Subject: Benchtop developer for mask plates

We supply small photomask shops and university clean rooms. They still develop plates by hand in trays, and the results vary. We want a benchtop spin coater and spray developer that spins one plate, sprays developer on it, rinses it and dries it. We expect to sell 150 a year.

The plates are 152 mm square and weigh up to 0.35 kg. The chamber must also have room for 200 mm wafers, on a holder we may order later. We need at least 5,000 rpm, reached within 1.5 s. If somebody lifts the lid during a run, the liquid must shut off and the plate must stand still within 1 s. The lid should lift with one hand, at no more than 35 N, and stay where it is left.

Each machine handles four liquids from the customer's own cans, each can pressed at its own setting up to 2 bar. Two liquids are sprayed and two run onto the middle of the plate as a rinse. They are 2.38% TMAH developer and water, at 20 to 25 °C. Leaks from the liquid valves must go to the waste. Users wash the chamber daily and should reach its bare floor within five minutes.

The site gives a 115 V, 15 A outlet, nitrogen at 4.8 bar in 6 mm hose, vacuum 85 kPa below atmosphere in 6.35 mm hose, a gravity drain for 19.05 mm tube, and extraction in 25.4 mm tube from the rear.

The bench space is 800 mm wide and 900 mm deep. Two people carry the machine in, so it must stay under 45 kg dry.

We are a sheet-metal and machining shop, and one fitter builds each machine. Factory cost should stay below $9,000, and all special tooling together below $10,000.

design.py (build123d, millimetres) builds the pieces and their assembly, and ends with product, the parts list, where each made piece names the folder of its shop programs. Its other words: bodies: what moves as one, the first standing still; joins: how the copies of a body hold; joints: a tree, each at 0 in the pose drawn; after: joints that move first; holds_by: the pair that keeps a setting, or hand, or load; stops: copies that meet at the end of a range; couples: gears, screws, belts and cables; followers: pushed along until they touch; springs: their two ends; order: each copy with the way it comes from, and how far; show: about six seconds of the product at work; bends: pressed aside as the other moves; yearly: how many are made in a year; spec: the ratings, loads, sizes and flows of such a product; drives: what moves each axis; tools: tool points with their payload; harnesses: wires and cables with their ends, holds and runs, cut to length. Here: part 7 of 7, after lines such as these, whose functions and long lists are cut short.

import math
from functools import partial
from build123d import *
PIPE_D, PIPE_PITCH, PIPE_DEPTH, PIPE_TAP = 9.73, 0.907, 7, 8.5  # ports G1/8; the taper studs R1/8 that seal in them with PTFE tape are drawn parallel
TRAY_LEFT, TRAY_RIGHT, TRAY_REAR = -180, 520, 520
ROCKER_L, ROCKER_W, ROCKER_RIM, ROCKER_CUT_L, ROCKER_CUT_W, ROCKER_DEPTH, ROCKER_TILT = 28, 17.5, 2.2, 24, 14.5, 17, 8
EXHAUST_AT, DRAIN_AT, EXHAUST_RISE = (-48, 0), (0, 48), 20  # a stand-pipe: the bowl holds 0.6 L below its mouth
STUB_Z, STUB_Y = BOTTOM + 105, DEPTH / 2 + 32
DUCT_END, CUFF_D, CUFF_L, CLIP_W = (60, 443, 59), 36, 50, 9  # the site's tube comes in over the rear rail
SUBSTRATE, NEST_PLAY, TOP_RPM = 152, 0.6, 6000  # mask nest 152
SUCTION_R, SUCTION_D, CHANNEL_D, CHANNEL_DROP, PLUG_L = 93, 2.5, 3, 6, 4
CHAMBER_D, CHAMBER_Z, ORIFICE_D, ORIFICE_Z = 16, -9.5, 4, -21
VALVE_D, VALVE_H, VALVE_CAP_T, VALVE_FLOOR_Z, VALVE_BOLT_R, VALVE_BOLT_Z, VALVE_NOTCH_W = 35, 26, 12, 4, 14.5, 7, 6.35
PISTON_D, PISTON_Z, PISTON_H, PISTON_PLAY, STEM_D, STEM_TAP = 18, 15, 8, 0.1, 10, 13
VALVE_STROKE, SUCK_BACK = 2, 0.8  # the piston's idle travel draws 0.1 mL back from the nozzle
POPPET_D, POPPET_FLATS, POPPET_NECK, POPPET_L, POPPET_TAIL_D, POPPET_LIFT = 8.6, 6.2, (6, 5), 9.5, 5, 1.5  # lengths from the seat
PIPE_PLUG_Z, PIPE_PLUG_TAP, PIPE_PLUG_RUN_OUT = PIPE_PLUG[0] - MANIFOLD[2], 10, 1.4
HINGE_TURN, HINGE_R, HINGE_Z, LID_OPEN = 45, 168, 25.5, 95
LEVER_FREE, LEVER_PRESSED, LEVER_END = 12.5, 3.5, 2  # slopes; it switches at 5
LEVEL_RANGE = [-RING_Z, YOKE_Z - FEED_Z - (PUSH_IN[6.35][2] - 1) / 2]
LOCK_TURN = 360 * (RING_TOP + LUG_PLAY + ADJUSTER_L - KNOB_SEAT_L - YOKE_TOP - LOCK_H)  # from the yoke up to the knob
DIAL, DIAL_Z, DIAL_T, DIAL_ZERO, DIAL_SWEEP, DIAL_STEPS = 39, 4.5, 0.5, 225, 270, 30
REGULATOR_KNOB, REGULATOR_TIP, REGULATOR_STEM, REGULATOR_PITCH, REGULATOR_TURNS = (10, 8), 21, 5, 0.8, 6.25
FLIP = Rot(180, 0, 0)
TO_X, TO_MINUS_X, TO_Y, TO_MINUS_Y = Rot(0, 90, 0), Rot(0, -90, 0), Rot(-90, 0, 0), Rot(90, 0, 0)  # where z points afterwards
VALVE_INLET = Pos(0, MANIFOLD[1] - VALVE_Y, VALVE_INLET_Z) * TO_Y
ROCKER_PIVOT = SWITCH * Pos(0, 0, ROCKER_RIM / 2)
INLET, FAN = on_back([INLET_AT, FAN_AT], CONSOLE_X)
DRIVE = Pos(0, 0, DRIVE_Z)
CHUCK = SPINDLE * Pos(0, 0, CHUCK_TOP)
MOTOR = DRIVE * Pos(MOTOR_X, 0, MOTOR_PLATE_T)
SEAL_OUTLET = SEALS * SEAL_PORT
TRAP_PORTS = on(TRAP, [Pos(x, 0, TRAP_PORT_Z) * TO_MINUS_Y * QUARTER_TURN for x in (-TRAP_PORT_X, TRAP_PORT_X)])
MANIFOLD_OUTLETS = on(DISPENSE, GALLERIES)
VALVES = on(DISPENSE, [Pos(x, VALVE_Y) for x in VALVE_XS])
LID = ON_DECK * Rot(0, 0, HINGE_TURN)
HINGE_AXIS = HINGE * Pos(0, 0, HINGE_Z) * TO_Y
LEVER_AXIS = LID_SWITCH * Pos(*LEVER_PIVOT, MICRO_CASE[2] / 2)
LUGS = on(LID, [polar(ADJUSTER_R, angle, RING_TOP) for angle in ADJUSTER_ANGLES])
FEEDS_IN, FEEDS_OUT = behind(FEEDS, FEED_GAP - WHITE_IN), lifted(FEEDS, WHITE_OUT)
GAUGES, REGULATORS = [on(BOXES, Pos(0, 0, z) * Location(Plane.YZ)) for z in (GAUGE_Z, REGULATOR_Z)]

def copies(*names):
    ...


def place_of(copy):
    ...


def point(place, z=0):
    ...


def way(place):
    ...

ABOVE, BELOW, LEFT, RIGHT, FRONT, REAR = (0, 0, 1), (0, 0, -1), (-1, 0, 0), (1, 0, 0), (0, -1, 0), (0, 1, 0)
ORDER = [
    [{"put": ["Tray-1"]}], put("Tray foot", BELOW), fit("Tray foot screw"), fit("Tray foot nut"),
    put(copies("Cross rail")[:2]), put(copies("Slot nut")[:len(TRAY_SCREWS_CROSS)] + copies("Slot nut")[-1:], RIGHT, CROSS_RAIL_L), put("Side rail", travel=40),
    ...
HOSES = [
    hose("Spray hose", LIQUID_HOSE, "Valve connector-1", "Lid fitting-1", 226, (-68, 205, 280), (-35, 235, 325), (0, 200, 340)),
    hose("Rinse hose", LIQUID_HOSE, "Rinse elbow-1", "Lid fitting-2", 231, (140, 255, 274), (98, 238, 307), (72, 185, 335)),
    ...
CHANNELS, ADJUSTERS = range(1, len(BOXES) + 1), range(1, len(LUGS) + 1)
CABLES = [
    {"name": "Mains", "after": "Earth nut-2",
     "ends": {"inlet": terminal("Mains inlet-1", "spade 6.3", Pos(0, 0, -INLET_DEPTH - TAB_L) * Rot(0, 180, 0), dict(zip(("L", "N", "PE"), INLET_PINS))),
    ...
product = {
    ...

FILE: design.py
    # The hinge base is bedded in silicone, which isn't drawn
    "joints": [
        {"name": "spin", "type": "hinge", "on": "frame", "moves": "spindle", "at": point(DRIVE), "axis": [0, 0, 1]},
        {"name": "motor", "type": "hinge", "on": "frame", "moves": "motor rotor", "at": point(MOTOR), "axis": [0, 0, 1]},
        {"name": "lid", "type": "hinge", "on": "frame", "moves": "yoke", "at": point(HINGE_AXIS), "axis": way(HINGE_AXIS), "range": [0, LID_OPEN],
         "holds_by": ["Hinge cartridge-1", "Hinge pin-1"]},
        {"name": "lid switch", "type": "hinge", "on": "frame", "moves": "switch lever", "at": point(LEVER_AXIS), "axis": [0, 0, 1],
         "range": [LEVER_END - LEVER_PRESSED, LEVER_FREE - LEVER_PRESSED]},
        {"name": "lid height", "type": "slide", "on": "yoke", "moves": "lid", "at": point(LID), "axis": [0, 0, 1], "range": LEVEL_RANGE,
         "after": {f"lock nut {k}": LOCK_TURN for k in ADJUSTERS}, "holds_by": ["Adjuster lock nut-1", "Yoke-1"]},  # each screw is set by itself, and tilts the lid a little
        *[{"name": f"adjuster {k}", "type": "hinge", "on": "lid", "moves": f"adjuster {k}", "at": point(place), "axis": [0, 0, 1]} for k, place in zip(ADJUSTERS, LUGS)],
        *[{"name": f"lock nut {k}", "type": "screw", "on": f"adjuster {k}", "moves": f"lock nut {k}", "at": point(place), "axis": [0, 0, 1], "pitch": 1, "range": [0, LOCK_TURN]}
          for k, place in zip(ADJUSTERS, LUGS)],
        {"name": "fan", "type": "hinge", "on": "frame", "moves": "fan rotor", "at": point(FAN), "axis": way(FAN)},
        {"name": "power", "type": "hinge", "on": "frame", "moves": "rocker", "at": point(ROCKER_PIVOT), "axis": way(ROCKER_PIVOT * TO_Y), "range": [-2 * ROCKER_TILT, 0]},
        *[{"name": f"regulator {k}", "type": "screw", "on": "frame", "moves": f"regulator knob {k}", "at": point(place), "axis": way(place * FLIP), "pitch": REGULATOR_PITCH,
           "range": [0, 360 * REGULATOR_TURNS]} for k, place in zip(CHANNELS, REGULATORS)],
        *[{"name": f"gauge {k}", "type": "hinge", "on": "frame", "moves": f"pointer {k}", "at": point(place), "axis": way(place * FLIP), "range": [0, DIAL_SWEEP], "holds_by": "load"}
          for k, place in zip(CHANNELS, GAUGES)],
        *[{"name": f"{name} {k}", "type": "slide", "on": "frame", "moves": f"{body} {k}", "at": point(place, z), "axis": list(ABOVE), "range": [0, travel]}
          for k, place in zip(CHANNELS, VALVES) for name, body, z, travel in (("valve", "piston", PISTON_Z, VALVE_STROKE), ("poppet", "poppet", ORIFICE_Z, POPPET_LIFT))],
    ],
    "stops": [{"joint": "lid", "at": 0, "between": ["Post foot-1", "Deck-1"]}, {"joint": "lid", "at": LID_OPEN, "between": ["Yoke-1", "Hinge base-1"]},
              {"joint": "lid height", "at": LEVEL_RANGE[0], "between": ["Lid ring-1", "Deck-1"]}, {"joint": "lid height", "at": LEVEL_RANGE[1], "between": ["Lid fitting-1", "Yoke-1"]},
              *[{"joint": f"lock nut {k}", "at": at, "between": [f"Adjuster lock nut-{k}", other]} for k in ADJUSTERS for at, other in ((0, "Yoke-1"), (LOCK_TURN, f"Adjuster knob-{k}"))],
              *[{"joint": f"{name} {k}", "at": at, "between": [f"{piece}-{k}", other]} for k in CHANNELS for name, at, piece, other in (
                  ("valve", 0, "Valve piston", f"Suck-back screw-{k}"), ("valve", VALVE_STROKE, "Valve piston", f"Valve cylinder-{k}"),
                  ("poppet", 0, "Poppet", "Dispense manifold-1"), ("poppet", POPPET_LIFT, "Poppet", f"Valve plug-{k}"))]],
    "followers": [{"joint": "lid switch", "between": ["Switch lever-1", "Lid ring-1"], "toward": 1},
                  *[{"joint": f"poppet {k}", "between": [f"Poppet-{k}", f"Push pin-{k}"], "toward": -1} for k in CHANNELS]],
    "bends": [[f"Diaphragm-{k}", f"Valve piston-{k}"] for k in CHANNELS],
    "springs": [{"copy": f"{name}-{k}", "from": ["frame", point(place, low)], "to": [f"{body} {k}", point(place, high)]} for k, place in zip(CHANNELS, VALVES)
                for name, body, low, high in (("Piston spring", "piston", VALVE_FLOOR_Z, PISTON_Z), ("Poppet spring", "poppet", PIPE_PLUG_Z, ORIFICE_Z - POPPET_L))],
    "couples": [{"follows": "motor", "drive": "spin", "between": ["Motor pulley-1", "Spindle pulley-1"], "belt": "Belt-1"},
                *[{"follows": f"adjuster {k}", "drive": "lid height", "ratio": 360, "between": [f"Adjuster screw-{k}", "Yoke-1"]} for k in ADJUSTERS]],
    "drives": [{"joint": "spin", "by": ["Motor-1", "Motor shaft-1"], "rated": 1.15, "peak": 3.2, "speed": 6 * TOP_RPM, "brake": False},
               {"joint": "fan", "by": ["Fan frame-1", "Fan rotor-1"], "rated": 0.002, "peak": 0.004, "speed": 27000, "brake": False},
               *[{"joint": f"valve {k}", "by": [f"Valve cap-{k}", f"Valve piston-{k}"], "rated": 110, "peak": 120, "speed": 40, "brake": False} for k in CHANNELS]],
    "tools": [{"on": "Chuck-1", "at": point(CHUCK), "payload_kg": 0.35}],
    "order": [step for steps in ORDER for step in steps],
    "show": [{"move": {"lid": LID_OPEN}, "seconds": 1.5}, {"move": {"spin": 180}, "seconds": 1},
             {"move": {"lid": 0, "regulator 1": 900, "gauge 1": DIAL_SWEEP / 2, "regulator 4": 900, "gauge 4": DIAL_SWEEP / 2}, "seconds": 1.5},
             {"move": {"spin": 900, "fan": 720, "valve 1": VALVE_STROKE}, "seconds": 1, "steady": True},  # spray
             {"move": {"spin": 1620, "fan": 1440, "valve 1": 0, "valve 4": VALVE_STROKE}, "seconds": 1, "steady": True},  # rinse
             {"move": {"spin": 3600, "fan": 2520, "valve 4": 0}, "seconds": 1.5, "steady": True}],  # dry
    # 115 V, 15 A: cord, inlet with a 15 A fuse, filter, rocker, rail terminals; from there to the servo drive (12.3 A, by a 16 A plug) and the 24 V supply (0.4 A).
    # The controller limits the drive's torque to its rated 723 W, so that no ramp draws more.
    # Earth: the inlet has its own stud on the base plate; three more serve console with rear panel, cabinet, and rail terminals. The tray has its own lead to the site.
    # Servo drive: power and encoder cables through the grommet to the motor (5.5 A); speed by RS-485, enable, ready and stop lines from the controller board.
    # At 190 V the 15 ohm resistor takes 2400 W; a stop from top speed begins with 2010 W and gives 810 J, 27 W at one in 30 s. Without mains the drive shorts the motor, which brakes it.
    # 24 V, 2.2 A: fan (0.08 A) and controller board; from this the vacuum valve (0.17 A) and, through the four sockets, the pilot valves (0.09 A each).
    # 5 V, 0.6 A from the controller board, by the ribbon: panel board with display and keypad.
    # Inputs: vacuum switch, and level switches in bowl and trap, which end the run when they are wet.
    # The lid switch at the hinge and the reed switch at the far edge, in series, hold a relay that feeds the pilot valves and the drive's stop line; the controller reads both, and finds a stuck contact.
    # When the lid opens the valves shut, and the drive brakes with 3.2 N m, in 0.8 s from top speed; its enable drops some 3 s later.
    # Vacuum: site hose, barb, valve, trap with the switch on its dry side, seal block, spindle, chuck.
    # Nitrogen, 4.8 bar: site hose, gas manifold, boxes. In each the pilot valve works one dispense valve, and the regulator presses one can.
    # Liquid: can, dispense valve, gallery, hose, lid, nozzle. The cans stand apart; their gas and liquid hoses leave over the rear rail.
    # Waste: bowl, drain pipe, hose over the left rail; the drip pan has its own hose beside it. Mist: under the baffle, exhaust pipe, duct, cuff for the site's extraction.
    "harnesses": HOSES + CABLES,
    "spec": {
        "grams": 34500,
        "size": [TRAY_RIGHT - TRAY_LEFT, None, None], "volts": 115, "watts": 800, "rpm": TOP_RPM, "bar": 4.8, "mbar": 160, "range_c": [18, 30],
        "wafer": 200,  # what the bowl takes on a wafer chuck; the chuck that is fitted takes mask plates of 152
        "meets": ["TMAH 2.38%", "water"],
        "wetted": copies("Bowl", "Bowl collar", "Drain pipe", "Exhaust pipe", "Baffle", "Splash collar", "Chuck", "Chuck screw", "Dome ring", "Dome", "Spray block", "Spray tube",
                         "Rinse tube", "Nozzle", "Dispense manifold", "Poppet", "Poppet spring", "Valve plug", "Valve plug ring", "Diaphragm", "Valve button", "Push pin", "Valve connector",
                         "Rinse elbow", "Drip pan", "Lid fitting", "Lid connector", "Rinse connector", "Lid ring", "Deck", "Chuck pin", "Bowl seal", "Spindle", "Seal block", "Shaft seal",
                         "Suction fitting", "Trap head", "Dip tube", "Trap bowl", "Trap switch", "Sump switch", "Sump seal", "Collar O-ring", "Bearing housing", "Pan fitting"),
        "vacuum": copies("Spindle", "Seal block", "Chuck screw", "Trap head", "Trap bowl"),
        "mates": [["Chuck-1", "mask nest 152", point(CHUCK), way(CHUCK)],
                  ["Drain pipe-1", "tube 19.05", [DRAIN_AT[0], STUB_Y, STUB_Z], list(REAR)], ["Exhaust duct-1", "tube 25.4", list(DUCT_END), list(REAR)]],
        "flows": [{"of": "vacuum", "bar": -0.85, "in": point(CHUCK * Pos(SUCTION_R, 0), -1), "out": point(SEAL_OUTLET, -PIPE_DEPTH - 3), "bore": 1.5},
                  {"of": "vacuum", "bar": -0.85, "in": point(TRAP_PORTS[0], -PIPE_DEPTH), "out": point(TRAP_PORTS[1], -PIPE_DEPTH), "bore": 2.5},
                  {"of": "water", "bar": 2, "in": point(FEEDS_OUT[0], 5), "out": point(place_of("Nozzle-2"), 5), "bore": 3},
                  *[{"of": "water", "bar": 2, "in": point(place * VALVE_INLET, 5), "out": point(MANIFOLD_OUTLETS[(k - 1) // 2], 5),
                     "open": {f"valve {k}": VALVE_STROKE}, "shut": {f"valve {k}": 0}, "bore": 2.5} for k, place in zip(CHANNELS, VALVES)]],
    },
}
